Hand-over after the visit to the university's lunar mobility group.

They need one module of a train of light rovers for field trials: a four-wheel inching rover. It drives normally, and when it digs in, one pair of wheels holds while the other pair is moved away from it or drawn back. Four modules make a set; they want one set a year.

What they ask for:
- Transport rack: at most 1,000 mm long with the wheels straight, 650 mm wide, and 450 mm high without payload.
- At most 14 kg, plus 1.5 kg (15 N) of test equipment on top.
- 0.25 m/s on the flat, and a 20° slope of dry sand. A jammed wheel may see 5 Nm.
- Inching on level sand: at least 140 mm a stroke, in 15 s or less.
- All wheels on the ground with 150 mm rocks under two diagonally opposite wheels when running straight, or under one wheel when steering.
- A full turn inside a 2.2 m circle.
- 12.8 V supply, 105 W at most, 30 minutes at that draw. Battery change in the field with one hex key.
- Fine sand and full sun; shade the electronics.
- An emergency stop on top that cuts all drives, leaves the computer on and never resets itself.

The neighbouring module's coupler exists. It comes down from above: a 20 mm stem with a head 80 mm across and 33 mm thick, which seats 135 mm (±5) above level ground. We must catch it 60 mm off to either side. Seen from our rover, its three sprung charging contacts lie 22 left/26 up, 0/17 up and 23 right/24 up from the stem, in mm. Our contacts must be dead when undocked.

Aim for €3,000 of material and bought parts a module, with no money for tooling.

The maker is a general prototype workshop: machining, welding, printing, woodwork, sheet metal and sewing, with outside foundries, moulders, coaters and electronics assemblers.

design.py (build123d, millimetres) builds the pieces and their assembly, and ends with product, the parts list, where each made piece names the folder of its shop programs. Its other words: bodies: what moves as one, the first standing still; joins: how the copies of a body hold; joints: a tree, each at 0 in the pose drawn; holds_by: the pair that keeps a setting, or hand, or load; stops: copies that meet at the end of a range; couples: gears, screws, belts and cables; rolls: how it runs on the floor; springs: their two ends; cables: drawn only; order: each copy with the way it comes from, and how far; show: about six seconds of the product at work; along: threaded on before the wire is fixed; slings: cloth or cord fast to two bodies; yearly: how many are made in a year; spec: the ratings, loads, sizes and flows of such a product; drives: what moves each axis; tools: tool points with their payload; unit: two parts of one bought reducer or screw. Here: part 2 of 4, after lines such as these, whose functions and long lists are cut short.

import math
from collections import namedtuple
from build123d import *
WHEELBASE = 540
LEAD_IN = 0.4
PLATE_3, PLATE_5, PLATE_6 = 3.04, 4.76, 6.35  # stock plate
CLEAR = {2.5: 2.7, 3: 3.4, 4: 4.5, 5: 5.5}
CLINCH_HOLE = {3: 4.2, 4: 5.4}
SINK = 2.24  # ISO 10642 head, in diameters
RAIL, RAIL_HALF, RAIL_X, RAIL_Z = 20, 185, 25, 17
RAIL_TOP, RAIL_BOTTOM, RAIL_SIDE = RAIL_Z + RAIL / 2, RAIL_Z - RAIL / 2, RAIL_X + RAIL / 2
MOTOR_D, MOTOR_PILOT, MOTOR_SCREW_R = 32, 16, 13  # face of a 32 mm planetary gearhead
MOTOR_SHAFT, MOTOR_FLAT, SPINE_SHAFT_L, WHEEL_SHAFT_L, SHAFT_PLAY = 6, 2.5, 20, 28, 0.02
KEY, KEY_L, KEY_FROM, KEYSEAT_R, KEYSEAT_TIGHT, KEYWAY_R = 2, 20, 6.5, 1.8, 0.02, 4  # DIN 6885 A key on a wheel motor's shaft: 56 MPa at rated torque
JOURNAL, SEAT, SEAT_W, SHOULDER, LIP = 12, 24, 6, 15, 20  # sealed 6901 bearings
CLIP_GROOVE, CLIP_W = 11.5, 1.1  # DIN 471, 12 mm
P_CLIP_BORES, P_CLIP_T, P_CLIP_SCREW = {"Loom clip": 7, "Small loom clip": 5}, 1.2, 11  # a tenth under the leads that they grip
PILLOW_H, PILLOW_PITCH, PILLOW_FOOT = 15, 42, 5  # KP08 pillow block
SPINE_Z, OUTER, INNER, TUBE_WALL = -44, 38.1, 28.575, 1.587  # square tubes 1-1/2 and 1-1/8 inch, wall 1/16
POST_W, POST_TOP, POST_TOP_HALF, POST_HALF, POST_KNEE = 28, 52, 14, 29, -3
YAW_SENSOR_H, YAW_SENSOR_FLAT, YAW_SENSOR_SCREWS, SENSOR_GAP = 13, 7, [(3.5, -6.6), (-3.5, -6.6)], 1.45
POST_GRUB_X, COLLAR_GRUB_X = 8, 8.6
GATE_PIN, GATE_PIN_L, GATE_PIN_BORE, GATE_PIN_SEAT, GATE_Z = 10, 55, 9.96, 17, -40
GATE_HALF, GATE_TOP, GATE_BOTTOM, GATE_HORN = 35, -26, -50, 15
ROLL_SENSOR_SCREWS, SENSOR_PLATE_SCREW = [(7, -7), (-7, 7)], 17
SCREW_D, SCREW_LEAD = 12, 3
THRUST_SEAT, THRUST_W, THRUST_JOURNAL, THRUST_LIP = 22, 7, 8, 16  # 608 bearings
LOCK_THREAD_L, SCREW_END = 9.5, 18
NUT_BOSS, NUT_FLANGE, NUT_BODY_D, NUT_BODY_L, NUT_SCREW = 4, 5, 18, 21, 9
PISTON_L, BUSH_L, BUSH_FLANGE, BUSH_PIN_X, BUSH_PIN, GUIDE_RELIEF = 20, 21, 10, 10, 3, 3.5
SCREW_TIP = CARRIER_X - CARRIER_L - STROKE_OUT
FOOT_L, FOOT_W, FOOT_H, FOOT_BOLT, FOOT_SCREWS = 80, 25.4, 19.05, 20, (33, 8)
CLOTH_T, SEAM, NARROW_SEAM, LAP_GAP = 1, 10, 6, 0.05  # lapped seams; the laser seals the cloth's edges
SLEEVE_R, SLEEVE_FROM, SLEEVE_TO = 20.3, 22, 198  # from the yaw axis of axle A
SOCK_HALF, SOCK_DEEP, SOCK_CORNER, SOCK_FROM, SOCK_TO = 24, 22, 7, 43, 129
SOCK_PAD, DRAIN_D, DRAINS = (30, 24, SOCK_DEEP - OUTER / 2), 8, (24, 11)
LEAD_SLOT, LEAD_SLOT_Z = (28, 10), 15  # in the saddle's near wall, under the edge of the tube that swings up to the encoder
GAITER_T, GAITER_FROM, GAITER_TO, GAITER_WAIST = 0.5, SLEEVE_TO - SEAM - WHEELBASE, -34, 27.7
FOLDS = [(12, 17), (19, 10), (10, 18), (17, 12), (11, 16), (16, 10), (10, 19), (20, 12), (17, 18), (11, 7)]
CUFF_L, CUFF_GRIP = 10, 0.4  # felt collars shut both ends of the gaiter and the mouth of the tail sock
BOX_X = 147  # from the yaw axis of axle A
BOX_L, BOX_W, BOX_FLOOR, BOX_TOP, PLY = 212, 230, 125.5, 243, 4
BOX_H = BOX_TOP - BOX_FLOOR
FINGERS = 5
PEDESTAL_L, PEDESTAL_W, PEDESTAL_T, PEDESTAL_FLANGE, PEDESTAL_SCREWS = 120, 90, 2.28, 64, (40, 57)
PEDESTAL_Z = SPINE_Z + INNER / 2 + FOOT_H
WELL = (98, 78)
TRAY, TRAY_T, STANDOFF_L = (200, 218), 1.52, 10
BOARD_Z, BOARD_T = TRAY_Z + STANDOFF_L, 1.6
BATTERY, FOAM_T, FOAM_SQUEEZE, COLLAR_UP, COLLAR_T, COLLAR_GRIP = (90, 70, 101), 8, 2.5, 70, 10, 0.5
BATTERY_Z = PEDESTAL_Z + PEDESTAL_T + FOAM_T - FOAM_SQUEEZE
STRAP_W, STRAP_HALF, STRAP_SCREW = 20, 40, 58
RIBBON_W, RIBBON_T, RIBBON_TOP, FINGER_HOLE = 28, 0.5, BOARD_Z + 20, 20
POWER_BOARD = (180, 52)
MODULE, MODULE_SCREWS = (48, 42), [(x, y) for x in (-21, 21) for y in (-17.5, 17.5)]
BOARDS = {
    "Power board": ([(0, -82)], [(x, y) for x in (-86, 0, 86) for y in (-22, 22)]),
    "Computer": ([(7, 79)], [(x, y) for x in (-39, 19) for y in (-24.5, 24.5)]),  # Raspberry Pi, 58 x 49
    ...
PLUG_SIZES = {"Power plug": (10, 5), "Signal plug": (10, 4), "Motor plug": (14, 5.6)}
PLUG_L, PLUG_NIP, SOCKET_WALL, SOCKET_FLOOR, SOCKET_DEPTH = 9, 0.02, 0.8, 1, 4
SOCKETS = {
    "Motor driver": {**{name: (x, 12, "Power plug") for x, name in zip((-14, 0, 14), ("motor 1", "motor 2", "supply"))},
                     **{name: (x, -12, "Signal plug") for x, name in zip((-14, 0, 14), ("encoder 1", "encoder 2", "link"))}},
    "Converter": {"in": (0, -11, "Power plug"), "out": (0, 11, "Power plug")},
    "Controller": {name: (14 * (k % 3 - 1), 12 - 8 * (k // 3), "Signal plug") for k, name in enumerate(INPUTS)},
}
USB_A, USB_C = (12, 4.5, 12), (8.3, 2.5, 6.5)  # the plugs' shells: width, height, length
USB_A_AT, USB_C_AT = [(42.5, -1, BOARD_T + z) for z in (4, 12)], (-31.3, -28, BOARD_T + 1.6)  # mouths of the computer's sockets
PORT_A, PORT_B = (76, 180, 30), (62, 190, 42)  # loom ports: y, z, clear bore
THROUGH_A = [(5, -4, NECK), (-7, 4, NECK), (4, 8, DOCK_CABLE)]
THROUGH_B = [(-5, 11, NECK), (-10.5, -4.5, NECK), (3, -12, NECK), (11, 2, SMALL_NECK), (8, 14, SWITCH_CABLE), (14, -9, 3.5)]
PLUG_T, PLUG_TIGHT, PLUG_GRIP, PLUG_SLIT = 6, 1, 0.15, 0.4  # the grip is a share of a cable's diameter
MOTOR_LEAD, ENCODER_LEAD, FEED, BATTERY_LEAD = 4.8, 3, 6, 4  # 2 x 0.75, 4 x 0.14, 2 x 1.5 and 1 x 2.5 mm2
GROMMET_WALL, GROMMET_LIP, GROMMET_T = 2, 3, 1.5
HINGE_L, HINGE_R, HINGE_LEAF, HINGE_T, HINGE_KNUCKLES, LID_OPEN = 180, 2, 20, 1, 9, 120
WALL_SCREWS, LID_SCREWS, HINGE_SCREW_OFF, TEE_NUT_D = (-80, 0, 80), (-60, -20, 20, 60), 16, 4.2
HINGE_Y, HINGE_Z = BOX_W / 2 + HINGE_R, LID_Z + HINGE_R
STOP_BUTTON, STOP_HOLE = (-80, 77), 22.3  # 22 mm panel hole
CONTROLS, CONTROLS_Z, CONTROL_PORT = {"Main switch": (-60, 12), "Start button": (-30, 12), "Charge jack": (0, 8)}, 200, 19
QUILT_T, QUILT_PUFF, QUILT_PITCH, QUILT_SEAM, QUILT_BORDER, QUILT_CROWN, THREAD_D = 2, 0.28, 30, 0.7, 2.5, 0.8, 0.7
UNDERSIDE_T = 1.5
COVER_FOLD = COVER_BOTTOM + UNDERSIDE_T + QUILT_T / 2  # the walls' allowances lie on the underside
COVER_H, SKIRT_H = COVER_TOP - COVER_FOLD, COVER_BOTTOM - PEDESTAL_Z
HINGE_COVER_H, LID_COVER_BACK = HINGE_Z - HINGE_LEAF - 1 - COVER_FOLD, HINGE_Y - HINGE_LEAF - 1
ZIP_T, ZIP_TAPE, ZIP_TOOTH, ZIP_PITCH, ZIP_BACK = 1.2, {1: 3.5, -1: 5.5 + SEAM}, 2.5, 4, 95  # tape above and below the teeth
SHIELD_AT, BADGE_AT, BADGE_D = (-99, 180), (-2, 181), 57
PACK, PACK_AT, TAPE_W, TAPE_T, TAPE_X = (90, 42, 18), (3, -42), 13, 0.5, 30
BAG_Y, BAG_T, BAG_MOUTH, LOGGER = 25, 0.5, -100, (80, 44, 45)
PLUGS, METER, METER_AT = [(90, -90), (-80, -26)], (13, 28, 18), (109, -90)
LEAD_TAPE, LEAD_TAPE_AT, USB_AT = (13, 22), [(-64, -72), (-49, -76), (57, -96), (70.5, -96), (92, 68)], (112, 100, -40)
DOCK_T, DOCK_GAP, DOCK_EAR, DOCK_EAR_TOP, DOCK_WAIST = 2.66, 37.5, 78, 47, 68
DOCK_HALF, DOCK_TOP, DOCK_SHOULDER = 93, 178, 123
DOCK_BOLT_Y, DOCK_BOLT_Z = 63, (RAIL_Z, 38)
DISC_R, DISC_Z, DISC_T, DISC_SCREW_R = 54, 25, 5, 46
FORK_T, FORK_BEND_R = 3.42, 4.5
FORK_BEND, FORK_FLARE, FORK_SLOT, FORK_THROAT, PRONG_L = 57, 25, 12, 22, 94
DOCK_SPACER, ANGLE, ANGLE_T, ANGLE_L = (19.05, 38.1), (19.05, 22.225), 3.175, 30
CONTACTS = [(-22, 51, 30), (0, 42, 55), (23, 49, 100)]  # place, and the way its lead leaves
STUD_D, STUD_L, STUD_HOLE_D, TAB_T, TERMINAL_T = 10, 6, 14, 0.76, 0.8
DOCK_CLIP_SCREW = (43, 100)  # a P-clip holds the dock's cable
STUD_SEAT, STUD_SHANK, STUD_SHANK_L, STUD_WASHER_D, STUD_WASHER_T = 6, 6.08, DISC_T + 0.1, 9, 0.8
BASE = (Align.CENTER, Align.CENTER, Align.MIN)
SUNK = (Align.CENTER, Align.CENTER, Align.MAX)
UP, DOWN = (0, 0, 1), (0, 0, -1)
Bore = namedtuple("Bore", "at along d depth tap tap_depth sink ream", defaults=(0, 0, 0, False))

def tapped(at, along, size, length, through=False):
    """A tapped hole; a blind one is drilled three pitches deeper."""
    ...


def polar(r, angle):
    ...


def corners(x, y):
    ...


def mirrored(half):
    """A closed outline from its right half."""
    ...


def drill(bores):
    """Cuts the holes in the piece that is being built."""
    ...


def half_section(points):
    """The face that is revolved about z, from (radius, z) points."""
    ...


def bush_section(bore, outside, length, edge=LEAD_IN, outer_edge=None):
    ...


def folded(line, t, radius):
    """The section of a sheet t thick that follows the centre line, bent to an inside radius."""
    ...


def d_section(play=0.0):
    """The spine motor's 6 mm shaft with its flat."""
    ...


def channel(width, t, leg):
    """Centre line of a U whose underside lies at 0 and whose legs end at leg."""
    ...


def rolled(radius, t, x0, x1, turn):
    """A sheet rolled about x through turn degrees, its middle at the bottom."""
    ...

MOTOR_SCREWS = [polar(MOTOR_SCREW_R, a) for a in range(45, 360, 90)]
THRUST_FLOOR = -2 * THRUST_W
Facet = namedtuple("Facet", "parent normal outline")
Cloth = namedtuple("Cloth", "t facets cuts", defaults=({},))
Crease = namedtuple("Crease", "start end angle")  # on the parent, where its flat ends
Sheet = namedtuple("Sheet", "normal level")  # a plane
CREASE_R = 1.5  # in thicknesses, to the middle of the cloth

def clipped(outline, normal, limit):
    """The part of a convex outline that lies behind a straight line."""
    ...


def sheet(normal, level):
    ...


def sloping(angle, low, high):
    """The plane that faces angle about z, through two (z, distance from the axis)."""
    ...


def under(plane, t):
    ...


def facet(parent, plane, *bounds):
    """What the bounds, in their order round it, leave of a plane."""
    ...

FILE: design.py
def allowance(facets, parent, plane, width, short=2, taper=0.6):
    """A seam allowance, turned into a plane from the edge of a facet that lies in it."""
    outline = facets[parent].outline
    a, b = min(zip(outline[1:] + outline, outline), key=lambda edge: sum(abs(p.dot(plane.normal) - plane.level) for p in edge))
    way = (b - a).normalized()
    out, back = plane.normal.cross(way) * width, min(short + taper * width, (b - a).length / 2 - 1)
    return Facet(parent, plane.normal, [a + way * short, b - way * short, b - way * back + out, a + way * back + out])


def creased(cloth):
    """What stays flat of each facet, and the crease that joins it to its parent."""
    flats, lines, creases = [f.outline for f in cloth.facets], {}, {}
    for k, (parent, normal, (a, b, *_)) in enumerate(cloth.facets[1:], 1):
        way, before = (b - a).normalized(), cloth.facets[parent].normal
        angle = math.atan2(before.cross(normal).dot(way), before.dot(normal))
        back = CREASE_R * cloth.t * math.tan(abs(angle) / 2)
        sides = (parent, before.cross(way)), (k, way.cross(normal))
        for n, out in sides:
            flats[n] = clipped(flats[n], out, a.dot(out) - back)
        lines[k] = a, way, angle, back, sides
    for k, (a, way, angle, back, sides) in lines.items():
        spans = [[(p - a).dot(way) for p in flats[n] if abs((p - a).dot(out) + back) < 1e-6] for n, out in sides]
        start = a - sides[0][1] * back
        creases[k] = Crease(start + way * max(map(min, spans)), start + way * min(map(max, spans)), math.degrees(angle))
    return flats, creases


def facet_faces(cloth, flats):
    faces = [Face(Wire.make_polygon(flat)) for flat in flats]
    return [face.cut(*cloth.cuts[k]).face() if cloth.cuts.get(k) else face for k, face in enumerate(faces)]


def sewn(cloth):
    (flats, creases), half = creased(cloth), cloth.t / 2
    solids = [Solid.extrude(Pos(f.normal * -half) * face, f.normal * cloth.t) for f, face in zip(cloth.facets, facet_faces(cloth, flats))]
    for k, (a, b, angle) in creases.items():
        up = cloth.facets[cloth.facets[k].parent].normal * math.copysign(half, angle)
        strip = Face(Wire.make_polygon([a - up, b - up, b + up, a + up]))
        solids.append(Solid.revolve(strip, abs(angle), Axis(a + up * (2 * CREASE_R), (b - a) * angle)))
    with BuildPart() as piece:
        add(solids)
    return piece.part


# ================================================================ sleeve

SLEEVE_TURN, SLEEVE_SLOT_TURN = 359, 280
NOSE_HALF, NOSE_TOP, NOSE_SEAMS = SLEEVE_R + 1.5 * CLOTH_T, OUTER / 2 - 2, (6, 15)
SLEEVE_SLOT = (BOX_X - FOOT_L / 2 - 1, BOX_X + FOOT_L / 2 + 1)


def make_front_sleeve():
    with BuildPart() as sleeve:
        add(rolled(SLEEVE_R, CLOTH_T, SLEEVE_FROM, SLEEVE_SLOT[0], SLEEVE_TURN))
        add(rolled(SLEEVE_R, CLOTH_T, *SLEEVE_SLOT, SLEEVE_SLOT_TURN))
        add(rolled(SLEEVE_R, CLOTH_T, SLEEVE_SLOT[1], SLEEVE_TO, SLEEVE_TURN))
    return sleeve.part


def nose_cloth():
    """Bottom, sides and front; the sides' allowances go behind the front, and its back laps the front sleeve."""
    bottom, top, front, back = sheet(DOWN, NOSE_HALF), sheet(UP, NOSE_TOP), sheet(BACK_X, NOSE_HALF), sheet(X, SLEEVE_FROM + SEAM)
    sides, lap = [sheet(way, NOSE_HALF) for way in (Y, BACK_Y)], under(front, CLOTH_T)
    facets = [facet(None, bottom, front, sides[0], back, sides[1]), facet(0, front, bottom, sides[0], top, sides[1]), *[facet(0, side, bottom, lap, top, back) for side in sides]]
    facets += [allowance(facets, k, lap, SEAM) for k in (2, 3)]
    with BuildSketch(Plane.YZ.offset(-NOSE_HALF)) as notch:  # for the gate pin
        with Locations((0, GATE_Z - SPINE_Z + NOSE_TOP / 2)):
            SlotCenterToCenter(NOSE_TOP, GATE_PIN + 1, rotation=90)
    return Cloth(CLOTH_T, facets, {1: notch.sketch.faces()})


def make_nose_sock():
    return sewn(nose_cloth())


SADDLE_LINE = channel(2 * (SOCK_HALF + CLOTH_T), CLOTH_T, SOCK_DEEP + CLOTH_T + 10)
SADDLE_TO = SOCK_FROM + SEAM


def make_saddle_sock():  # open to the post and shut off by a collar at each end; sand that falls in leaves by the drains
    with BuildPart() as sock:
        with BuildSketch(Plane.YZ.offset(GAITER_TO)):
            add(folded(SADDLE_LINE, CLOTH_T, SOCK_CORNER))
        extrude(amount=SADDLE_TO - GAITER_TO, dir=(1, 0, 0))
        drill([Bore((*p, 0), UP, DRAIN_D, CLOTH_T) for p in corners(*DRAINS)])
        with BuildSketch(Plane.XZ.offset(SOCK_HALF)):
            with Locations((0, LEAD_SLOT_Z)):
                SlotOverall(*LEAD_SLOT)
        extrude(amount=CLOTH_T, mode=Mode.SUBTRACT)
    return sock.part


# the tail sock's panels, from the top one round: the way that each faces, and how far out it lies at the mouth and at the end
TAIL_PANELS = [(90, 27, 38), (135, 30, 35), (180, 23.4, 22), (225, 28, 23), (270, 21.4, 18), (315, 28, 23), (0, 23.4, 22), (45, 30, 35)]
TAIL_SHEETS = [sloping(angle, (SOCK_FROM, mouth), (SOCK_TO, end)) for angle, mouth, end in TAIL_PANELS]
TAIL_LEADS = [(*polar((MOTOR_D + d) / 2, angle), d) for angle, d in ((160, MOTOR_LEAD), (182, ENCODER_LEAD))]


def tail_cloth():
    """One wrap with a seam along it, and an end that folds up from its bottom onto the other panels' allowances; z along the spine."""
    mouth, end, lap = sheet(DOWN, -SOCK_FROM), sheet(UP, SOCK_TO), under(TAIL_SHEETS[0], CLOTH_T)
    bottom, turned_in = len(TAIL_SHEETS) // 2, under(end, CLOTH_T)
    facets = [facet(k - 1 if k else None, panel, TAIL_SHEETS[k - 1], mouth, after, end if k == bottom else turned_in) for k, (panel, after) in enumerate(zip(TAIL_SHEETS, [*TAIL_SHEETS[1:], lap]))]
    seams = [allowance(facets, len(facets) - 1, lap, SEAM), *[allowance(facets, k, turned_in, NARROW_SEAM / (2 if abs(k - bottom) == 1 else 1), 1) for k in range(len(facets)) if k != bottom]]
    return Cloth(CLOTH_T, [*facets, facet(bottom, end, *TAIL_SHEETS[bottom:], *TAIL_SHEETS[:bottom]), *seams])


def make_tail_sock():
    return sewn(tail_cloth())


GAITER_CUFF = SLEEVE_R + CLOTH_T + GAITER_T / 2 - CUFF_GRIP  # drawn tight on the front sleeve
FOLDS_FROM, FOLDS_TO = SLEEVE_TO + CUFF_L - WHEELBASE, GAITER_TO - CUFF_L
STRIP_TURNS = {"Upper gaiter": (90, 210, 330), "Lower gaiter": (270, 30, 150)}  # three of each, in turn round the spine


def gaiter_line(strip):
    """Along the spine, and how far out: a cuff, folds between waists, and a cuff."""
    step = (FOLDS_TO - FOLDS_FROM) / len(FOLDS)
    folds = [(FOLDS_FROM + (k + share) * step, GAITER_WAIST + out) for k, fold in enumerate(FOLDS) for share, out in ((0.5, fold[strip]), (1, 0))]
    return [(GAITER_FROM, GAITER_CUFF), (FOLDS_FROM, GAITER_CUFF), *folds, (GAITER_TO, GAITER_WAIST)]


def gaiter_cloth(strip):
    """A pleated strip with scalloped edges; the allowances along one edge go under the next strip."""
    own, other, facets, laps = gaiter_line(strip), gaiter_line(1 - strip), [], []
    for k, (low, high) in enumerate(zip(own, own[1:])):
        laps.append(under(sloping(60, *other[k: k + 2]), GAITER_T))
        facets.append(facet(k - 1 if k else None, sloping(0, low, high), sheet(UP, low[0]), laps[k], sheet(UP, high[0]), sloping(-60, *other[k: k + 2])))
    return Cloth(GAITER_T, facets + [allowance(facets, k, lap, NARROW_SEAM, 1.5, 0.9) for k, lap in enumerate(laps)])


def make_upper_gaiter():
    return sewn(gaiter_cloth(0))


def make_lower_gaiter():
    return sewn(gaiter_cloth(1))


END_SWITCH, SWITCH_LEAD, SWITCH_LEAD_AT = (20, 8, 3), 1.6, (-21.5, 8)


def collar(sheets, t, opening, leads=()):
    """Felt that fills a cuff; it is slit out to the edge for each lead: (x, y, diameter)."""
    with BuildPart() as felt:
        with BuildSketch():
            Polygon(*facet(None, sheet(UP, 0), *[Sheet(normal, level - t / 4) for normal, level in sheets]).outline, align=None)
            add(opening, mode=Mode.SUBTRACT)
            for x, y, d in leads:
                with Locations((x, y)):
                    Circle(d / 2, mode=Mode.SUBTRACT)
                    Rectangle(OUTER, PLUG_SLIT, align=(Align.MAX, Align.CENTER), mode=Mode.SUBTRACT)
        extrude(amount=CUFF_L)
    return felt.part


def cuff_sheets(cuff):
    return [sheet(polar(1, angle), cuff) for angle in sorted(sum(STRIP_TURNS.values(), ()))]


def make_front_collar():
    return collar(cuff_sheets(GAITER_CUFF), GAITER_T, Face.make_rect(INNER - 2 * CUFF_GRIP, INNER - 2 * CUFF_GRIP))


def make_rear_collar():  # lies over the inner end switch
    with BuildSketch() as opening:
        Rectangle(OUTER - 2 * CUFF_GRIP, OUTER - 2 * CUFF_GRIP)
        Rectangle(OUTER / 2 + END_SWITCH[2] - CUFF_GRIP, END_SWITCH[1] - 2 * CUFF_GRIP, align=(Align.MAX, Align.CENTER))
    return collar(cuff_sheets(GAITER_WAIST), GAITER_T, opening.sketch, [(*SWITCH_LEAD_AT, SWITCH_LEAD)])


def make_tail_collar():  # holds the spine motor's leads against its gearhead
    with BuildSketch() as opening:
        Circle(MOTOR_D / 2 - CUFF_GRIP)
        for x, y, d in TAIL_LEADS:
            SlotCenterPoint((x / 2, y / 2), (x, y), d * (1 - PLUG_GRIP))
    return collar([Sheet(normal, level - normal.Z * (SOCK_FROM + CUFF_L / 2)) for normal, level in TAIL_SHEETS], CLOTH_T, opening.sketch)


# ================================================================ box

PEDESTAL_WEB = (PEDESTAL_W - PEDESTAL_T) / 2
PEDESTAL_UPRIGHT = [(0.2, PEDESTAL_Z + PEDESTAL_T / 2), (PEDESTAL_WEB, PEDESTAL_Z + PEDESTAL_T / 2), (PEDESTAL_WEB, BOX_FLOOR - PEDESTAL_T / 2), (PEDESTAL_FLANGE, BOX_FLOOR - PEDESTAL_T / 2)]
PEDESTAL_PLAN = [(s * (PEDESTAL_L - PEDESTAL_T) / 2, y) for s, y in ((-1, 0.2), (-1, PEDESTAL_WEB), (1, PEDESTAL_WEB), (1, 0.2))]
PEDESTAL_RELIEF = 2 * PEDESTAL_T + 1


def make_pedestal_half():
    with BuildPart() as half:
        with BuildSketch(Plane.YZ):
            add(folded(PEDESTAL_UPRIGHT, PEDESTAL_T, PEDESTAL_T))
        extrude(amount=PEDESTAL_L / 2 - PEDESTAL_RELIEF, both=True)
        with BuildSketch(Plane.XY.offset(PEDESTAL_Z + PEDESTAL_RELIEF)):
            add(folded(PEDESTAL_PLAN, PEDESTAL_T, PEDESTAL_T))
        extrude(amount=BOX_FLOOR - PEDESTAL_Z - 2 * PEDESTAL_RELIEF)
        for s in (-1, 1):
            drill([Bore((s * FOOT_SCREWS[0], FOOT_SCREWS[1], PEDESTAL_Z), UP, CLEAR[4], PEDESTAL_T), Bore((s * PEDESTAL_SCREWS[0], PEDESTAL_SCREWS[1], BOX_FLOOR), DOWN, CLINCH_HOLE[4], PEDESTAL_T)])
    return half.part


def fingers(length, gaps):
    """Middles of the fingers, or of the gaps between them, of a box joint along an edge."""
    return [(k + 0.5) * length / FINGERS - length / 2 for k in range(FINGERS) if k % 2 == gaps]


def make_box_floor():
    with BuildPart() as floor:
        with BuildSketch():
            Rectangle(BOX_L - 2 * PLY, BOX_W - 2 * PLY)
            with Locations(*[(x, 0) for x in fingers(BOX_L, 1)]):
                Rectangle(BOX_L / FINGERS - 0.1, BOX_W)
            with Locations(*[(0, y) for y in fingers(BOX_W, 1)]):
                Rectangle(BOX_L, BOX_W / FINGERS - 0.1)
            RectangleRounded(*WELL, 4, mode=Mode.SUBTRACT)
            with Locations(*corners(*PEDESTAL_SCREWS)):
                Circle(CLEAR[4] / 2, mode=Mode.SUBTRACT)
        extrude(amount=PLY)
    return floor.part


def box_wall(length, gaps, holes=()):
    """A wall with finger joints at both ends and along the floor; holes: (x, height, diameter)."""
    with BuildPart() as wall:
        with BuildSketch():
            Rectangle(length, BOX_H)
            with Locations(*[(s * (length - PLY) / 2, y) for s in (-1, 1) for y in fingers(BOX_H, gaps)]):
                Rectangle(PLY, BOX_H / FINGERS + 0.1, mode=Mode.SUBTRACT)
            with Locations(*[(x, (PLY - BOX_H) / 2) for x in fingers(length, 1)]):
                Rectangle(length / FINGERS, PLY, mode=Mode.SUBTRACT)
            for x, z, d in holes:
                with Locations((x, z - (BOX_FLOOR + BOX_TOP) / 2)):
                    Circle(d / 2, mode=Mode.SUBTRACT)
        extrude(amount=PLY)
    return wall.part


def make_box_side():
    return box_wall(BOX_L, 1)


def make_box_hinge_side():
    return box_wall(BOX_L, 1, [*[(x, HINGE_Z - HINGE_SCREW_OFF, TEE_NUT_D) for x in WALL_SCREWS], *[(x, CONTROLS_Z, d + 0.3) for x, d in CONTROLS.values()]])


def make_box_end_a():
    return box_wall(BOX_W, 0, [(-PORT_A[0], PORT_A[1], PORT_A[2] + 2 * GROMMET_WALL)])


def make_box_end_b():
    return box_wall(BOX_W, 0, [(PORT_B[0], PORT_B[1], PORT_B[2] + 2 * GROMMET_WALL)])


def make_lid():
    with BuildPart() as lid:
        with BuildSketch():
            with Locations((0, -0.25)):
                Rectangle(BOX_L, BOX_W - 0.5)
            with Locations(*[(x, HINGE_Y - HINGE_SCREW_OFF) for x in LID_SCREWS]):
                Circle(TEE_NUT_D / 2, mode=Mode.SUBTRACT)
            with Locations(STOP_BUTTON):
                Circle(STOP_HOLE / 2, mode=Mode.SUBTRACT)
        extrude(amount=PLY)
    return lid.part


BOARD_SCREWS = [(x + u, y + v) for places, holes in BOARDS.values() for x, y in places for u, v in holes]
STRAP_SCREWS = [(-STRAP_SCREW, 0), (STRAP_SCREW, 0)]


def make_board_tray():
    with BuildPart() as tray:
        with BuildSketch():
            RectangleRounded(*TRAY, 5)
            RectangleRounded(*WELL, 4, mode=Mode.SUBTRACT)
            with Locations(*corners(*PEDESTAL_SCREWS)):
                Circle(CLEAR[4] / 2, mode=Mode.SUBTRACT)
            with Locations(*BOARD_SCREWS, *STRAP_SCREWS):
                Circle(CLINCH_HOLE[3] / 2, mode=Mode.SUBTRACT)
        extrude(amount=TRAY_T)
    return tray.part


STRAP_DROP = BOARD_Z - BATTERY_Z - BATTERY[2]
STRAP_LINE = mirrored([(STRAP_HALF, TRAY_T / 2), (STRAP_HALF, STRAP_DROP + TRAY_T / 2), (STRAP_SCREW + 6, STRAP_DROP + TRAY_T / 2)][::-1])


def make_battery_strap():
    with BuildPart() as strap:
        with BuildSketch(Plane.XZ):
            add(folded(STRAP_LINE, TRAY_T, TRAY_T))
        extrude(amount=STRAP_W / 2, both=True)
        drill([Bore((*p, STRAP_DROP), UP, CLEAR[3], TRAY_T) for p in STRAP_SCREWS])
    return strap.part


RIBBON_LINE = channel(BATTERY[1] + 2 * RIBBON_T + 0.6, RIBBON_T, RIBBON_TOP - BATTERY_Z + RIBBON_T)
RIBBON_LINE[0] = RIBBON_LINE[0][0], RIBBON_T + COLLAR_UP + COLLAR_T
FINGER_DROP = FINGER_HOLE / 2 + 6


def make_battery_ribbon():  # one end is fast to the collar; a finger in the other lifts the battery out of its well
    with BuildPart() as ribbon:
        with BuildSketch(Plane.YZ):
            add(folded(RIBBON_LINE, RIBBON_T, RIBBON_T))
        extrude(amount=RIBBON_W / 2, both=True)
        with BuildSketch(Plane.XZ):
            with Locations((0, RIBBON_LINE[-1][1] - FINGER_DROP)):
                Circle(FINGER_HOLE / 2)
        extrude(amount=BATTERY[1], both=True, mode=Mode.SUBTRACT)
    return ribbon.part


FOAM = (PEDESTAL_L - 2 * PEDESTAL_T, PEDESTAL_W - 2 * PEDESTAL_T)


def make_battery_pad():
    with BuildPart() as pad:
        with BuildSketch():
            RectangleRounded(FOAM[0] - 4, FOAM[1] - 4, 4)
            with Locations(*corners(*FOOT_SCREWS)):
                Circle(4.5, mode=Mode.SUBTRACT)
        extrude(amount=FOAM_T)
    return pad.part


def make_battery_collar():
    with BuildPart() as collar:
        with BuildSketch():
            RectangleRounded(*FOAM, 4)
            RectangleRounded(BATTERY[0] - 2 * COLLAR_GRIP, BATTERY[1] - 2 * COLLAR_GRIP, 2, mode=Mode.SUBTRACT)
        extrude(amount=COLLAR_T)
    return collar.part


def port_plug(port, cables, side):
    """Shuts a grommet and grips its cables, which go in through slits; side: 1 if x is the box's y, else -1."""
    with BuildPart() as plug:
        with BuildSketch():
            Circle((port[2] + PLUG_TIGHT) / 2)
            for y, z, d in cables:
                with Locations((side * y, z)):
                    Circle(d * (1 - PLUG_GRIP) / 2, mode=Mode.SUBTRACT)
                    Rectangle(port[2], PLUG_SLIT, math.degrees(math.atan2(z, side * y)), (Align.MIN, Align.CENTER), Mode.SUBTRACT)
        extrude(amount=PLUG_T)
    return plug.part


def make_port_plug_a():
    return port_plug(PORT_A, THROUGH_A, -1)


def make_port_plug_b():
    return port_plug(PORT_B, THROUGH_B, 1)


def make_power_board():  # fuses, charging diodes the stop relay and its holding relay
    with BuildPart() as board:
        with BuildSketch():
            Rectangle(*POWER_BOARD)
            with Locations(*BOARDS["Power board"][1]):
                Circle(CLEAR[2.5] / 2, mode=Mode.SUBTRACT)
        extrude(amount=BOARD_T)
    return board.part


# ================================================================ quilted cover

# Wadded foil cloth. ports: x, y, diameter; seams: the edges that have an allowance, turned in (-1) or out (1)
Panel = namedtuple("Panel", "w h seams ports", defaults=((),))
LEFT_EDGE, RIGHT_EDGE, TOP_EDGE, BOTTOM_EDGE = (-1, 0, 0), (1, 0, 0), (0, 1, 0), (0, -1, 0)
END_SEAMS = {BOTTOM_EDGE: -1}
SIDE_SEAMS = {**END_SEAMS, LEFT_EDGE: -1, RIGHT_EDGE: -1}  # the sides lap round the ends
COVER_X, COVER_Y = BOX_L / 2 + ZIP_T, BOX_W / 2 + ZIP_T  # inside the bag, which laps the zip's tape and so has 10 of ease round the box
SIDE_OVER, END_SHORT = 3 * QUILT_T + 2 * LAP_GAP, 2 * QUILT_T
COVER_MID = COVER_FOLD + COVER_H / 2

PORT_RIM = 2 * (GROMMET_WALL + GROMMET_LIP) + 1
LID_COVER_Y = (LID_COVER_BACK - BOX_W / 2) / 2
COVER_SIDE = Panel(2 * COVER_X + SIDE_OVER, COVER_H, SIDE_SEAMS)
COVER_HINGE_SIDE = Panel(COVER_SIDE.w, HINGE_COVER_H, SIDE_SEAMS, [(x, CONTROLS_Z - COVER_FOLD - HINGE_COVER_H / 2, CONTROL_PORT) for x, _ in CONTROLS.values()])
COVER_END_A = Panel(2 * COVER_Y - END_SHORT, COVER_H, END_SEAMS, [(-PORT_A[0], PORT_A[1] - COVER_MID, PORT_A[2] + PORT_RIM)])
COVER_END_B = Panel(COVER_END_A.w, COVER_H, END_SEAMS, [(PORT_B[0], PORT_B[1] - COVER_MID, PORT_B[2] + PORT_RIM)])
SKIRT_SIDE = Panel(PEDESTAL_L + SIDE_OVER, SKIRT_H, {**SIDE_SEAMS, TOP_EDGE: 1})
SKIRT_END = Panel(PEDESTAL_W - END_SHORT, SKIRT_H, {**END_SEAMS, TOP_EDGE: 1})
LID_COVER = Panel(BOX_L, LID_COVER_BACK + BOX_W / 2, {}, [(STOP_BUTTON[0], STOP_BUTTON[1] - LID_COVER_Y, 32)])  # laps the zip's tape
PANELS = {"Cover side": COVER_SIDE, "Cover hinge side": COVER_HINGE_SIDE, "Cover end A": COVER_END_A, "Cover end B": COVER_END_B,
          "Skirt side": SKIRT_SIDE, "Skirt end": SKIRT_END, "Lid cover": LID_COVER}


def panel_cloth(panel):
    edges = {way: sheet(way, size / 2) for way, size in zip((RIGHT_EDGE, TOP_EDGE, LEFT_EDGE, BOTTOM_EDGE), (panel.w, panel.h) * 2)}
    facets = [facet(None, sheet(UP, QUILT_T / 2), *edges.values())]
    for way, turn in panel.seams.items():
        mitre = (4 * QUILT_T, 1) if way == BOTTOM_EDGE else (2 * QUILT_T, 0)
        facets.append(allowance(facets, 0, Sheet(edges[way].normal * -turn, edges[way].level * -turn), SEAM + CREASE_R * QUILT_T, *mitre))
    return Cloth(QUILT_T, facets, {0: [Face(Wire.make_circle(d / 2, Plane((x, y, QUILT_T / 2)))) for x, y, d in panel.ports]})


def quilted_field(panel):
    """Half the width and height of what is stitched in diamonds."""
    return panel.w / 2 - 2 * QUILT_T, panel.h / 2 - 2 * QUILT_T


def pillows(panel):
    """The padded diamonds between the rows of stitches."""
    half, reach, z, solids = QUILT_PITCH / 2, QUILT_PITCH / 2 - QUILT_SEAM / math.sqrt(2), QUILT_T - QUILT_PUFF, []
    across, up = int(panel.w / QUILT_PITCH) + 1, int(panel.h / QUILT_PITCH) + 1
    for middle in [Vector(i * half, j * half) for i in range(-across, across + 1) for j in range(-up, up + 1) if (i + j) % 2]:
        outline = [middle + Vector(polar(reach, a)) for a in range(0, 360, 90)]
        for a, size in zip(range(0, 360, 90), quilted_field(panel) * 2):
            outline = clipped(outline, Vector(polar(1, a)), size - QUILT_SEAM)
        for *port, d in panel.ports:
            if (way := Vector(port) - middle).length < d / 2 + QUILT_PITCH:
                outline = clipped(outline, way.normalized(), Vector(port).dot(way.normalized()) - d / 2 - QUILT_BORDER)
        if len(outline) > 2 and (face := Face(Wire.make_polygon(outline))).area > 30:
            foot, centre = [p + Vector(0, 0, z) for p in outline], face.center()
            crown = [centre + (p - centre) * QUILT_CROWN + Vector(0, 0, QUILT_T + QUILT_PUFF) for p in outline]
            slopes = [(foot[k - 1], foot[k], crown[k], crown[k - 1]) for k in range(len(foot))]
            solids.append(Solid(Shell([Face(Wire.make_polygon(side)) for side in (foot[::-1], crown, *slopes)])))
    return solids


def quilted(panel):  # the stitches draw the wadding down, and it puffs up between them
    cloth = sewn(panel_cloth(panel))
    with BuildPart() as quilt:
        add(cloth)
        with BuildSketch(Plane.XY.offset(QUILT_T)):
            Rectangle(*[2 * size for size in quilted_field(panel)])
        extrude(amount=-QUILT_PUFF, mode=Mode.SUBTRACT)
        add(pillows(panel))
    return quilt.part


def make_cover_side():
    return quilted(COVER_SIDE)


def make_cover_hinge_side():
    return quilted(COVER_HINGE_SIDE)


def make_cover_end_a():
    return quilted(COVER_END_A)


def make_cover_end_b():
    return quilted(COVER_END_B)


def make_skirt_side():
    return quilted(SKIRT_SIDE)


def make_skirt_end():
    return quilted(SKIRT_END)


def make_lid_cover():
    return quilted(LID_COVER)


def make_cover_underside():
    with BuildPart() as cloth:
        with BuildSketch():
            Rectangle(BOX_L, BOX_W / 2, align=(Align.CENTER, Align.MIN))
            Rectangle(PEDESTAL_L, PEDESTAL_W, mode=Mode.SUBTRACT)
        extrude(amount=UNDERSIDE_T)
    return cloth.part


SHIELD = [(30, -32), (0, -32), (4, -16), (4, 16), (0, 32), (30, 32)]  # a half round closes it


def make_shield_patch():
    with BuildPart() as patch:
        with BuildSketch():
            with BuildLine():
                Polyline(*SHIELD)
                ThreePointArc(SHIELD[-1], (sum(SHIELD[-1]), 0), SHIELD[0])
            make_face()
        extrude(amount=CLOTH_T, dir=UP)
    return patch.part


def make_round_patch():
    with BuildPart() as patch:
        Cylinder(BADGE_D / 2, CLOTH_T, align=BASE)
    return patch.part


TAPE_LINE = mirrored([(PACK[1] / 2 + 11, TAPE_T / 2), ((PACK[1] + TAPE_T) / 2, TAPE_T / 2), ((PACK[1] + TAPE_T) / 2, PACK[2] + TAPE_T / 2)])
TAPE_R = 3


def make_pack_tape():
    with BuildPart() as tape:
        with BuildSketch(Plane.YZ):
            add(folded(TAPE_LINE, TAPE_T, TAPE_R))
        extrude(amount=TAPE_W / 2, both=True)
    return tape.part


def make_lead_tape():
    with BuildPart() as tape:
        Box(*LEAD_TAPE, TAPE_T, align=BASE)
    return tape.part


# from the crown down: height, from x, to x, half width
BAG_ROWS = [(95, -38, 44, 17), (74, -82, 62, 29), (50, -98, 68, 35), (22, -106, 69, 34), (BAG_T / 2, -108, 66, 28)]
BAG_GORES, BAG_FULLNESS = (0, 42, 76, 101, 136, 180, 222, 257, 283, 316), 1.6  # the way that each faces


def bag_cloth():
    """A crown with gores, whose darts are lapped and whose hems are turned out on the lid; one ends short, for the leads."""
    def reach(angle, z, x0, x1, half):
        u, v = polar(1, angle)
        return z, u * (x0 + x1) / 2 + (abs(u * (x1 - x0) / 2) ** BAG_FULLNESS + abs(v * half) ** BAG_FULLNESS) ** (1 / BAG_FULLNESS)

    levels = [sheet(UP, row[0]) for row in BAG_ROWS]
    gores = [[sloping(angle, reach(angle, *low), reach(angle, *high)) for high, low in zip(BAG_ROWS, BAG_ROWS[1:])] for angle in BAG_GORES]
    facets = [facet(None, levels[0], *[gore[0] for gore in gores])]
    for angle, before, gore, after in zip(BAG_GORES, gores[-1:] + gores, gores, gores[1:] + gores):
        parent, mouth = 0, angle == 180
        for k, plane in enumerate(gore[: len(gore) - mouth]):
            lap = under(after[k], BAG_T)
            facets.append(facet(parent, plane, levels[k], lap, levels[k + 1], before[k]))
            parent = len(facets) - 1
            if k:  # a dart runs out toward the crown
                facets.append(allowance(facets, parent, lap, NARROW_SEAM, 3, 2.5 if k == 1 else 1))
        if not mouth:
            facets.append(allowance(facets, parent, levels[-1], NARROW_SEAM))
    return Cloth(BAG_T, facets)


def make_logger_bag():
    return sewn(bag_cloth())


# ================================================================ dock

DISC_SCREWS = [(x, DISC_Z + y) for x, y in (polar(DISC_SCREW_R, a) for a in range(45, 360, 90))]
DOCK_BOLTS = [(s * DOCK_BOLT_Y, z) for s in (-1, 1) for z in DOCK_BOLT_Z]
DOCK_EARS = [(DOCK_EAR, RAIL_BOTTOM), (DOCK_EAR, DOCK_EAR_TOP), (DOCK_WAIST, DOCK_EAR_TOP)]

GATE = [(GATE_HALF, GATE_TOP), (GATE_HALF, GATE_BOTTOM), (GATE_HALF + GATE_HORN, GATE_BOTTOM)]
DOCK_PLATE_HOLES = [tapped((*DOCK_CLIP_SCREW, DOCK_T), DOWN, 4, DOCK_T, True)]


def make_dock_plate():
    with BuildPart() as plate:
        with BuildSketch() as outline:
            Polygon(*mirrored([*GATE, *DOCK_EARS[:2], (DOCK_WAIST - 2, DOCK_EAR_TOP), (DOCK_HALF, DOCK_SHOULDER), (DOCK_HALF, DOCK_TOP)]), align=None)
            fillet([v for v in outline.vertices() if abs(v.X) < DOCK_WAIST], 4)
            fillet([v for v in outline.vertices() if abs(v.X) > DOCK_EAR - 0.1], 2)
            with Locations((0, DISC_Z)):
                Circle(DISC_R)
            with Locations(*[c[:2] for c in CONTACTS]):
                Circle(STUD_HOLE_D / 2, mode=Mode.SUBTRACT)
            with Locations(*DISC_SCREWS):
                Circle(CLEAR[2.5] / 2 + 0.1, mode=Mode.SUBTRACT)
            with Locations(*DOCK_BOLTS):
                Circle(CLEAR[4] / 2, mode=Mode.SUBTRACT)
        extrude(amount=DOCK_T)
        drill(DOCK_PLATE_HOLES)
    return plate.part


FORK_BAND = 3  # straight on each side of the bend
FORK_LINE = [(FORK_BEND - FORK_BAND, FORK_T / 2), (FORK_BEND, FORK_T / 2), (FORK_BEND + polar(FORK_BAND, FORK_FLARE)[0], FORK_T / 2 + polar(FORK_BAND, FORK_FLARE)[1])]


def fork_base():
    with BuildSketch() as base:
        top = FORK_BEND - FORK_BAND
        Polygon(*mirrored([(0, -3), (DISC_R, -3), *DOCK_EARS, (DOCK_WAIST, top), (FORK_THROAT, top), (FORK_SLOT, DISC_Z + 15), (FORK_SLOT, DISC_Z), (0, DISC_Z)]), align=None)
        fillet([v for v in base.vertices() if abs(v.X) > DOCK_WAIST - 0.1 and v.Y < top - 1], 3)
        with Locations((0, DISC_Z)):
            Circle(FORK_SLOT, mode=Mode.SUBTRACT)
        with Locations(*DOCK_BOLTS):
            Circle(CLEAR[4] / 2, mode=Mode.SUBTRACT)
    return base.sketch


def fork_prongs():
    with BuildSketch() as prongs:
        Polygon((FORK_THROAT, 0), (DOCK_WAIST, 0), (DOCK_HALF + 7, PRONG_L), align=None)
        fillet(prongs.vertices().sort_by(Axis.Y)[-1], 4)
        mirror(about=Plane.YZ)
    return prongs.sketch


def make_dock_fork():  # the far prong mirrors the near one
    with BuildPart() as fork:
        extrude(fork_base(), FORK_T, dir=UP)
        with BuildSketch(Plane.YZ.offset(FORK_THROAT), Plane.YZ.offset(-DOCK_WAIST)):
            add(folded(FORK_LINE, FORK_T, FORK_BEND_R))
        extrude(amount=DOCK_WAIST - FORK_THROAT, dir=(1, 0, 0))
        flared = Plane((0, *FORK_LINE[-1]), x_dir=(1, 0, 0), z_dir=(0, *polar(1, 90 + FORK_FLARE)))
        extrude(flared * fork_prongs(), FORK_T / 2, both=True)
    return fork.part


DOCK_MID = sum(DOCK_BOLT_Z) / 2
DOCK_SPACER_HOLES = [bore for z, way in ((0, UP), (DOCK_GAP, DOWN))
                     for bore in (Bore((0, DOCK_BOLT_Z[0] - DOCK_MID, z), way, CLEAR[4], DOCK_GAP / 2 + 0.5), tapped((0, DOCK_BOLT_Z[1] - DOCK_MID, z), way, 4, 10))]


def make_dock_spacer():
    with BuildPart() as spacer:
        Box(*DOCK_SPACER, DOCK_GAP, align=BASE)
        drill(DOCK_SPACER_HOLES)
    return spacer.part


SHIM_HOLES = [Bore((0, z, PLATE_6), DOWN, CLEAR[4], PLATE_6) for z in DOCK_BOLT_Z]


def make_dock_shim():
    with BuildPart() as shim:
        with BuildSketch():
            with Locations((0, DOCK_MID)):
                RectangleRounded(2 * (DOCK_BOLT_Y - DISC_R - 0.5), DOCK_EAR_TOP - RAIL_BOTTOM, 2)
        extrude(amount=PLATE_6)
        drill(SHIM_HOLES)
    return shim.part


ANGLE_HOLES = [Bore((RAIL / 2, 0, 0), (0, 1, 0), CLEAR[4], ANGLE_T), Bore((0, DOCK_BOLT_Z[1] - RAIL_TOP, 0), (1, 0, 0), CLEAR[4], ANGLE_T)]


def make_dock_bracket():
    with BuildPart() as bracket:
        with BuildSketch():
            Rectangle(ANGLE[0], ANGLE_T, align=Align.MIN)
            Rectangle(ANGLE_T, ANGLE[1], align=Align.MIN)
        extrude(amount=ANGLE_L / 2, both=True)
        drill(ANGLE_HOLES)
    return bracket.part


DISC_HOLES = [*[tapped((*p, DISC_T), DOWN, 2.5, DISC_T, True) for p in DISC_SCREWS], *[Bore((x, y, 0), UP, STUD_SEAT, DISC_T, sink=STUD_SEAT + 2 * LEAD_IN, ream=True) for x, y, _ in CONTACTS]]


def make_contact_disc():
    with BuildPart() as disc:
        with BuildSketch():
            with Locations((0, DISC_Z)):
                Circle(DISC_R)
        extrude(amount=DISC_T)
        drill(DISC_HOLES)
    return disc.part


STUD_OUTSIDE = [(STUD_D / 2 - 1, STUD_L), (STUD_D / 2, STUD_L - 1), (STUD_D / 2, 0)]
STUD_STEM = [(STUD_SHANK / 2 - 0.3, -STUD_SHANK_L), (STUD_SHANK / 2, 0.3 - STUD_SHANK_L), (STUD_SHANK / 2, 0), STUD_OUTSIDE[-1]]
STUD_HOLE = tapped((0, 0, -STUD_SHANK_L), UP, 3, 7.5)


def make_contact_stud():
    with BuildPart() as stud:
        revolve(half_section([(0, STUD_L), *STUD_OUTSIDE, *STUD_STEM[-2::-1], (0, -STUD_SHANK_L)]), Axis.Z)
        drill([STUD_HOLE])
    return stud.part


def make_contact_tab():
    with BuildPart() as tab:
        with BuildSketch():
            Polygon((4.5, -4.5), (4.5, 17), (-4.5, 17), (-4.5, 9), (-19, 9), (-19, 0), (-4.5, 0), (-4.5, -4.5), align=None)
            Circle(CLEAR[3] / 2, mode=Mode.SUBTRACT)
        extrude(amount=TAB_T)
    return tab.part


# ================================================================ bought parts

# head diameter, head height, key
CAP_HEAD = {2.5: (4.5, 2.5, 2), 3: (5.5, 3, 2.5), 4: (7, 4, 3), 5: (8.5, 5, 4)}
BUTTON_HEAD = {2.5: (4.7, 1.4, 1.5), 3: (5.7, 1.65, 2), 4: (7.6, 2.2, 2.5)}
SUNK_KEY, GRUB_KEY = {3: 2, 4: 2.5}, {3: 1.5, 4: 2}


def screw(head, size, length, top, key):
    tip = 0.12 * size
    with BuildPart() as body:
        revolve(half_section([(0, top), *head, (size / 2, tip - length), (size / 2 - tip, -length), (0, -length)]), Axis.Z)
        with BuildSketch(Plane.XY.offset(top)):
            RegularPolygon(key / 2, 6, major_radius=False)
        extrude(amount=-0.4 * size, mode=Mode.SUBTRACT)
    return body.part


def make_cap_screw(size, length):  # ISO 4762
    d, h, key = CAP_HEAD[size]
    return screw([(0.45 * d, h), (d / 2, 0.9 * h), (d / 2, 0), (size / 2, 0)], size, length, h, key)


def make_button_screw(size, length):  # ISO 7380
    d, h, key = BUTTON_HEAD[size]
    return screw([(0.22 * d, h), (0.37 * d, 0.72 * h), (0.46 * d, 0.4 * h), (d / 2, 0.15 * h), (d / 2, 0), (size / 2, 0)], size, length, h, key)


def make_sunk_screw(size, length):  # ISO 10642
    return screw([(SINK * size / 2, 0), (size / 2, (1 - SINK) * size / 2)], size, length, 0, SUNK_KEY[size])


def make_set_screw(size, length):  # ISO 4026
    return screw([(size / 2, 0)], size, length, 0, GRUB_KEY[size])


def make_panel_nut(thread_d, across, height):
    with BuildPart() as nut:
        with BuildSketch():
            RegularPolygon(across / 2, 6, major_radius=False)
            Circle(thread_d / 2, mode=Mode.SUBTRACT)
        extrude(amount=height)
    return nut.part


def make_lock_nut():  # ISO 7040, M8
    with BuildPart() as nut:
        with BuildSketch():
            RegularPolygon(6.5, 6, major_radius=False)
        extrude(amount=6.8)
        with Locations((0, 0, 6.8)):
            Cone(6.1, 5.2, 2.4, align=BASE)
        Hole(THRUST_JOURNAL / 2)
    return nut.part


def turned(points):
    with BuildPart() as body:
        revolve(half_section(points), Axis.Z)
    return body.part


def make_ring(bore, outside, length):
    return turned([(bore / 2, 0), (outside / 2, 0), (outside / 2, length), (bore / 2, length)])


def make_race(bore, outside, width):
    return turned(bush_section(bore, outside, width, 0.3))


def make_tee_nut():
    return turned([(1.5, 0.4 - PLY), (TEE_NUT_D / 2, 0.4 - PLY), (TEE_NUT_D / 2, 0), (5.5, 0), (5.5, 0.8), (1.5, 0.8)])


def make_clinch_nut(size, body, height):
    shank = CLINCH_HOLE[size] / 2
    return turned([(size / 2, -0.9), (shank, -0.9), (shank, 0), (body / 2, 0), (body / 2, height), (size / 2, height)])


def make_dowel(d, length, edge=LEAD_IN):
    return turned([(0, 0), (d / 2 - edge, 0), (d / 2, edge), (d / 2, length - edge), (d / 2 - edge, length), (0, length)])


def make_grooved_pin():  # ISO 8746, 3 x 4, over its raised grooves
    r = BUSH_PIN / 2 + 0.04
    return turned([(0, 1.8), (1.3, 1.5), (2.2, 0.8), (2.6, 0), (r, 0), (r, -3.5), (r - 0.2, -4), (0, -4)])


def make_circlip():
    with BuildPart() as clip:
        with BuildSketch():
            Circle(7.8)
            Circle(CLIP_GROOVE / 2, mode=Mode.SUBTRACT)
            with Locations((JOURNAL / 2, 0)):
                Rectangle(JOURNAL / 2, 1.5, mode=Mode.SUBTRACT)
        extrude(amount=1)
    return clip.part


def make_t_nut():  # z = 0 on the rail's face, y along its slot
    with BuildPart() as nut:
        with BuildSketch(Plane.XZ):
            Polygon(*mirrored([(3.6, -5), (5, -3.5), (5, -1.8), (2.9, -1.8), (2.9, -0.6)]), align=None)
        extrude(amount=5, both=True)
        Hole(2)
    return nut.part


def make_pillow_block():
    with BuildPart() as block:
        with BuildSketch(Plane.XY.offset(-PILLOW_H)):
            SlotOverall(55, 13, rotation=90)
            with Locations((0, -PILLOW_PITCH / 2), (0, PILLOW_PITCH / 2)):
                Circle(CLEAR[4] / 2, mode=Mode.SUBTRACT)
        extrude(amount=PILLOW_FOOT)
        with BuildSketch(Plane.YZ):
            Circle(14)
            Rectangle(26, PILLOW_H, align=(Align.CENTER, Align.MAX))
            Circle(9.6, mode=Mode.SUBTRACT)
        extrude(amount=6.5, both=True)
        Cylinder(9.6, 14, rotation=(0, 90, 0), mode=Mode.SUBTRACT)
    return block.part


def make_pillow_insert():
    with BuildPart() as insert:
        with BuildSketch():
            reach = RAIL_X - POST_W / 2 - 0.05
            Polygon((-4, 4), (-4, 9.5), (5, 9.5), (6.5, 7), (6.5, 6.5), (reach, 6.5), (reach, 4), align=None)
        revolve(axis=Axis.X)
        drill([Bore((COLLAR_GRUB_X, 0, 6.5), DOWN, 3, 4)])
    return insert.part


def make_gearmotor(gearhead, can):
    r, back = MOTOR_D / 2, -gearhead - can
    with BuildPart() as motor:
        revolve(half_section([(MOTOR_SHAFT / 2 + 0.05, 2), (MOTOR_PILOT / 2 - 0.02, 2), (MOTOR_PILOT / 2 - 0.02, 0), (r, 0), (r, -gearhead), (r - 1, -gearhead),
                              (r - 1, back + 1), (r - 2, back), (5, back), (5, back - 4), (0, back - 4), (0, -6), (6, -6), (6, -3), (MOTOR_SHAFT / 2 + 0.05, -3)]), Axis.Z)
        drill([Bore((*p, 0), DOWN, 3, 7) for p in MOTOR_SCREWS])
    return motor.part


def gearmotor_shaft(section, length):
    with BuildPart() as shaft:
        extrude(section, length)
        chamfer(shaft.faces().sort_by(Axis.Z)[-1].edges(), LEAD_IN)
        with Locations((0, 0, -5.9)):
            Cylinder((MOTOR_SHAFT - SHAFT_PLAY) / 2, 10, align=BASE)
            Cylinder(5.9, 2.8, align=BASE)  # planet carrier
    return shaft.part


def make_spine_motor_shaft():
    return gearmotor_shaft(d_section(), SPINE_SHAFT_L)


def make_key(seat=False):  # where it lies in the shaft, or its P9 seat there
    with BuildPart() as key:
        with BuildSketch(Plane.YZ.offset(KEYSEAT_R)):
            with Locations((0, KEY_FROM + KEY_L / 2)):
                SlotOverall(KEY_L, KEY - KEYSEAT_TIGHT * seat, rotation=90)
        extrude(amount=KEY)
    return key.part


def make_wheel_motor_shaft():
    with BuildSketch() as section:
        Circle((MOTOR_SHAFT - SHAFT_PLAY) / 2)
    with BuildPart() as shaft:
        add(gearmotor_shaft(section.sketch, WHEEL_SHAFT_L))
        add(make_key(seat=True), mode=Mode.SUBTRACT)
    return shaft.part


def plug_section(plug, out=0):
    """A plug's outline, keyed by one cut corner."""
    x, y = (size / 2 + out for size in PLUG_SIZES[plug])
    with BuildSketch() as section:
        Polygon((-x, -y), (x, -y), (x, y - 1.5), (x - 1.5, y), (-x, y), align=None)
    return section.sketch


def make_plug(plug):
    with BuildPart() as body:
        extrude(plug_section(plug, PLUG_NIP / 2), PLUG_L)
    return body.part


def socket_for(plug, floor=SOCKET_FLOOR):
    """z = 0 where the plug stands."""
    with BuildPart() as socket:
        extrude(Pos(0, 0, -floor) * plug_section(plug, SOCKET_WALL), floor + SOCKET_DEPTH)
        extrude(plug_section(plug), SOCKET_DEPTH, mode=Mode.SUBTRACT)
    return socket.part


ENCODER_SOCKET = Plane((0, 12.5, -7), x_dir=(1, 0, 0), z_dir=(0, 1, 0)).location


def make_encoder():
    with BuildPart() as encoder:
        revolve(half_section([(5, 0), (14, 0), (14, -3), (12, -3), (12, -11), (11, -12), (0, -12), (0, -4), (5, -4)]), Axis.Z)
        add(ENCODER_SOCKET * socket_for("Motor plug", 4))
    return encoder.part


def make_lead_screw():  # z along the spine
    with BuildPart() as lead_screw:
        revolve(half_section([(0, SCREW_TIP), (SCREW_D / 2, SCREW_TIP), (SCREW_D / 2, THRUST_FLOOR), (THRUST_JOURNAL / 2, THRUST_FLOOR), (THRUST_JOURNAL / 2, LOCK_THREAD_L), (0, LOCK_THREAD_L)]), Axis.Z)
        extrude(Pos(0, 0, LOCK_THREAD_L) * d_section(), SCREW_END - LOCK_THREAD_L)
        drill([Bore((0, 0, SCREW_TIP), UP, 5, 13)])
    return lead_screw.part


def make_lead_nut():
    with BuildPart() as nut:
        r, top = SCREW_D / 2 + 0.05, NUT_FLANGE + NUT_BOSS
        revolve(half_section([(r, -NUT_BODY_L), (NUT_BODY_D / 2, -NUT_BODY_L), (NUT_BODY_D / 2, 0), (16, 0), (16, NUT_FLANGE), (9.5, NUT_FLANGE), (9.5, top), (r, top)]), Axis.Z)
        drill([Bore((*p, NUT_FLANGE), DOWN, CLEAR[3], NUT_FLANGE) for p in corners(NUT_SCREW, NUT_SCREW)])
    return nut.part


def make_roll_sensor():
    with BuildPart() as sensor:
        with BuildSketch():
            RectangleRounded(20, 20, 2)
            with Locations(*ROLL_SENSOR_SCREWS):
                Circle(1.5, mode=Mode.SUBTRACT)
        extrude(amount=4)
        with Locations((0, 0, 4)):
            Cylinder(8.2, 9, align=BASE)
        fillet(sensor.faces().sort_by(Axis.Z)[-1].edges(), 1.5)
    return sensor.part


def make_yaw_sensor():
    with BuildPart() as sensor:
        Cylinder(LIP / 2 - 0.1, YAW_SENSOR_H, align=SUNK)
        with Locations((0, YAW_SENSOR_FLAT, 0)):
            Box(LIP, LIP, YAW_SENSOR_H, align=(Align.CENTER, Align.MIN, Align.MAX), mode=Mode.SUBTRACT)
        drill([Bore((*p, 0), DOWN, 3, 6) for p in YAW_SENSOR_SCREWS])
    return sensor.part


def clip_height(piece):
    return P_CLIP_BORES[piece] / 2 + P_CLIP_T + 0.1


def make_loom_clip(piece):  # z = 0 on the rail, the loom along x
    bore = P_CLIP_BORES[piece]
    with BuildPart() as clip:
        with BuildSketch(Plane.YZ):
            Rectangle(P_CLIP_SCREW + 5, 2 * P_CLIP_T, align=Align.MIN)
            with Locations((0, clip_height(piece))):
                Circle(bore / 2 + P_CLIP_T)
                Circle(bore / 2, mode=Mode.SUBTRACT)
        extrude(amount=5, both=True)
        drill([Bore((0, P_CLIP_SCREW, 0), UP, CLEAR[4], 2 * P_CLIP_T)])
    return clip.part


def make_block(size, edge):
    """A cased unit with rounded edges, standing on z = 0."""
    with BuildPart() as unit:
        Box(*size, align=BASE)
        fillet(unit.edges(), edge)
    return unit.part


def make_module(name, size, parts):
    """A bought circuit board; parts: x, y, length, width, height."""
    with BuildPart() as module:
        with BuildSketch():
            RectangleRounded(*size, 2)
            with Locations(*BOARDS[name][1]):
                Circle(CLEAR[2.5] / 2, mode=Mode.SUBTRACT)
        extrude(amount=BOARD_T)
        for x, y, *box in parts:
            with Locations((x, y, BOARD_T)):
                Box(*box, align=BASE)
        for x, y, plug in SOCKETS.get(name, {}).values():
            add(Pos(x, y, BOARD_T + SOCKET_FLOOR) * socket_for(plug))
    return module.part


def make_computer():
    with BuildPart() as computer:
        add(make_module("Computer", (85, 56), [(32, 18, 21, 16, 13.5), (34, -1, 17, 14, 16), (34, -19, 17, 14, 16), (-10, 24.5, 50, 5, 8.5), (-12, 0, 15, 15, 6), (USB_C_AT[0], -24, 9, 8, 3.2)]))
        with Locations(*USB_A_AT):
            Box(USB_A[2], USB_A[0], USB_A[1] - PLUG_NIP, align=(Align.MAX, Align.CENTER, Align.CENTER), mode=Mode.SUBTRACT)
        with Locations(USB_C_AT):
            Box(USB_C[0], USB_C[2], USB_C[1] - PLUG_NIP, align=(Align.CENTER, Align.MIN, Align.CENTER), mode=Mode.SUBTRACT)
    return computer.part


def make_motor_driver():
    return make_module("Motor driver", MODULE, [(0, 0, 36, 11, 8)])


def make_converter():
    return make_module("Converter", (22, 44), [(0, 0, 12, 12, 7)])


def make_controller():
    return make_module("Controller", MODULE, [(13, -12, 7, 7, 1.5)])


def make_battery():
    with BuildPart() as battery:
        with BuildSketch():
            RectangleRounded(*BATTERY[:2], 2)
        extrude(amount=BATTERY[2])
        with Locations((-30, -24, BATTERY[2]), (30, -24, BATTERY[2])):
            Box(6.3, 0.8, 7, align=BASE)  # 6.3 mm tabs
    return battery.part


def make_grommet(bore):
    a, b, c = bore / 2, bore / 2 + GROMMET_WALL, bore / 2 + GROMMET_WALL + GROMMET_LIP
    return turned([(a, -GROMMET_T), (c, -GROMMET_T), (c, 0), (b, 0), (b, PLY), (c, PLY), (c, PLY + GROMMET_T), (a, PLY + GROMMET_T)])


def make_hinge_leaf(fixed):
    """A leaf of the piano hinge, about its pin; the fixed one has the pin and the stop."""
    pitch, clear = HINGE_L / HINGE_KNUCKLES, HINGE_R + HINGE_T + 0.1
    lying = (lambda u, v: (v, u)) if fixed else (lambda u, v: (u, v))
    strip = lambda end: [lying(u, v) for u, v in ((-HINGE_LEAF, -HINGE_R), (end, -HINGE_R), (end, HINGE_T - HINGE_R), (-HINGE_LEAF, HINGE_T - HINGE_R))]
    with BuildPart() as leaf:
        with BuildSketch(Plane.YZ):
            Polygon(*strip(-clear), align=None)
        extrude(amount=HINGE_L / 2, both=True)
        for k in range(0 if fixed else 1, HINGE_KNUCKLES, 2):
            with BuildSketch(Plane.YZ.offset((k + 0.5) * pitch - HINGE_L / 2)):
                Polygon(*strip(0), align=None)
                Circle(HINGE_R)
                if fixed:
                    with Locations(Rot(0, 0, 90 - LID_OPEN) * Pos(HINGE_T - HINGE_R, 0)):
                        Rectangle(2, 6, align=Align.MIN)
            extrude(amount=pitch / 2 - 0.1, both=True)
        Cylinder(0.9 if fixed else 0.95, HINGE_L, rotation=(0, 90, 0), mode=Mode.ADD if fixed else Mode.SUBTRACT)
        drill([Bore((x, *lying(-HINGE_SCREW_OFF, -HINGE_R)), (0, *lying(0, 1)), CLEAR[3], HINGE_T) for x in (WALL_SCREWS if fixed else LID_SCREWS)])
    return leaf.part


def make_zip(way):
    """Half a zip round three sides of the box; its teeth end on z = 0, its tape lies above (1) or below (-1)."""
    x, y = BOX_L / 2, BOX_W / 2
    ends = [(s * (x + 1.1), v) for s in (-1, 1) for v in range(int(2 - y), ZIP_BACK, ZIP_PITCH)]
    with BuildPart() as half:
        with BuildSketch(Plane.XY.offset(way * ZIP_TOOTH)):
            Polygon(*mirrored([(x + ZIP_T, -y - ZIP_T), (x + ZIP_T, ZIP_BACK), (x, ZIP_BACK), (x, -y)]), align=None)
        extrude(amount=ZIP_TAPE[way], dir=(0, 0, way))
        if way > 0:
            with BuildSketch(Plane.XY.offset(PLY)):  # turned in under the lid's cover
                Polygon(*mirrored([(x, -y), (x, ZIP_BACK), (x - SEAM, ZIP_BACK), (x - SEAM, SEAM - y)]), align=None)
            extrude(amount=TAPE_T, dir=UP)
        with BuildSketch():
            with Locations(*ends, *[(u, -y - 1.1) for u in range(int(2 - x), int(x), ZIP_PITCH)]):
                Rectangle(2.2, 2.2)
        extrude(amount=ZIP_TOOTH + 1, dir=(0, 0, way))
    return half.part


def make_stop_button():  # z = 0 on the panel
    return turned([(0, 30), (12, 29), (18, 26), (20, 22), (20, 18), (10, 16), (10, 9), (14.5, 9), (14.5, 0), (11, 0), (11, -PLY - 8), (10.5, -PLY - 8), (10.5, -40), (0, -40)])


def make_main_switch():  # z = 0 on the panel; the lever wears a rubber boot
    with BuildPart() as switch:
        revolve(half_section([(0, 20), (2, 19), (3, 9), (5, 6), (6, 6), (6, -PLY), (0, -PLY)]), Axis.Z)
        with Locations((0, 0, -PLY)):
            Box(16, 28, 20, align=SUNK)
    return switch.part


def make_start_button():  # z = 0 on the panel
    return turned([(0, 4), (4, 3.5), (4.5, 2), (7, 2), (7.5, 0), (6, 0), (6, -12), (5, -12), (5, -18), (0, -18)])


def make_charge_jack():  # for a 5.5 x 2.1 barrel plug; z = 0 on the panel
    return turned([(0, 1), (1, 1), (1, -7), (2.8, -7), (2.8, 2), (5, 2), (5, 0), (4, 0), (4, -8), (3.25, -8), (3.25, -13), (0, -13)])


def make_logic_pack():
    with BuildPart() as pack:
        add(make_block(PACK, TAPE_R))
        with GridLocations(9, PACK[1], 9, 2):
            Box(1.2, 1.2, PACK[2], align=BASE, mode=Mode.SUBTRACT)  # between the ribs of its sides
    return pack.part

def make_power_meter():
    with BuildPart() as meter:
        add(make_block(METER, 2))
        with Locations((METER[0] / 2, 0, METER[2] / 2)):
            Box(1.6, METER[1] - 10, METER[2] - 8, mode=Mode.SUBTRACT)  # display
    return meter.part


def make_pack_plug():
    with BuildPart() as plug:
        with Locations((0, -4, 0), (0, 4, 0)):
            Box(25, 7.6, 8.4, align=BASE)
        with Locations((3, 0, 0)):
            Box(12, 16, 10, align=BASE)
    return plug.part


USB_GRIP = (26, 15, 7)
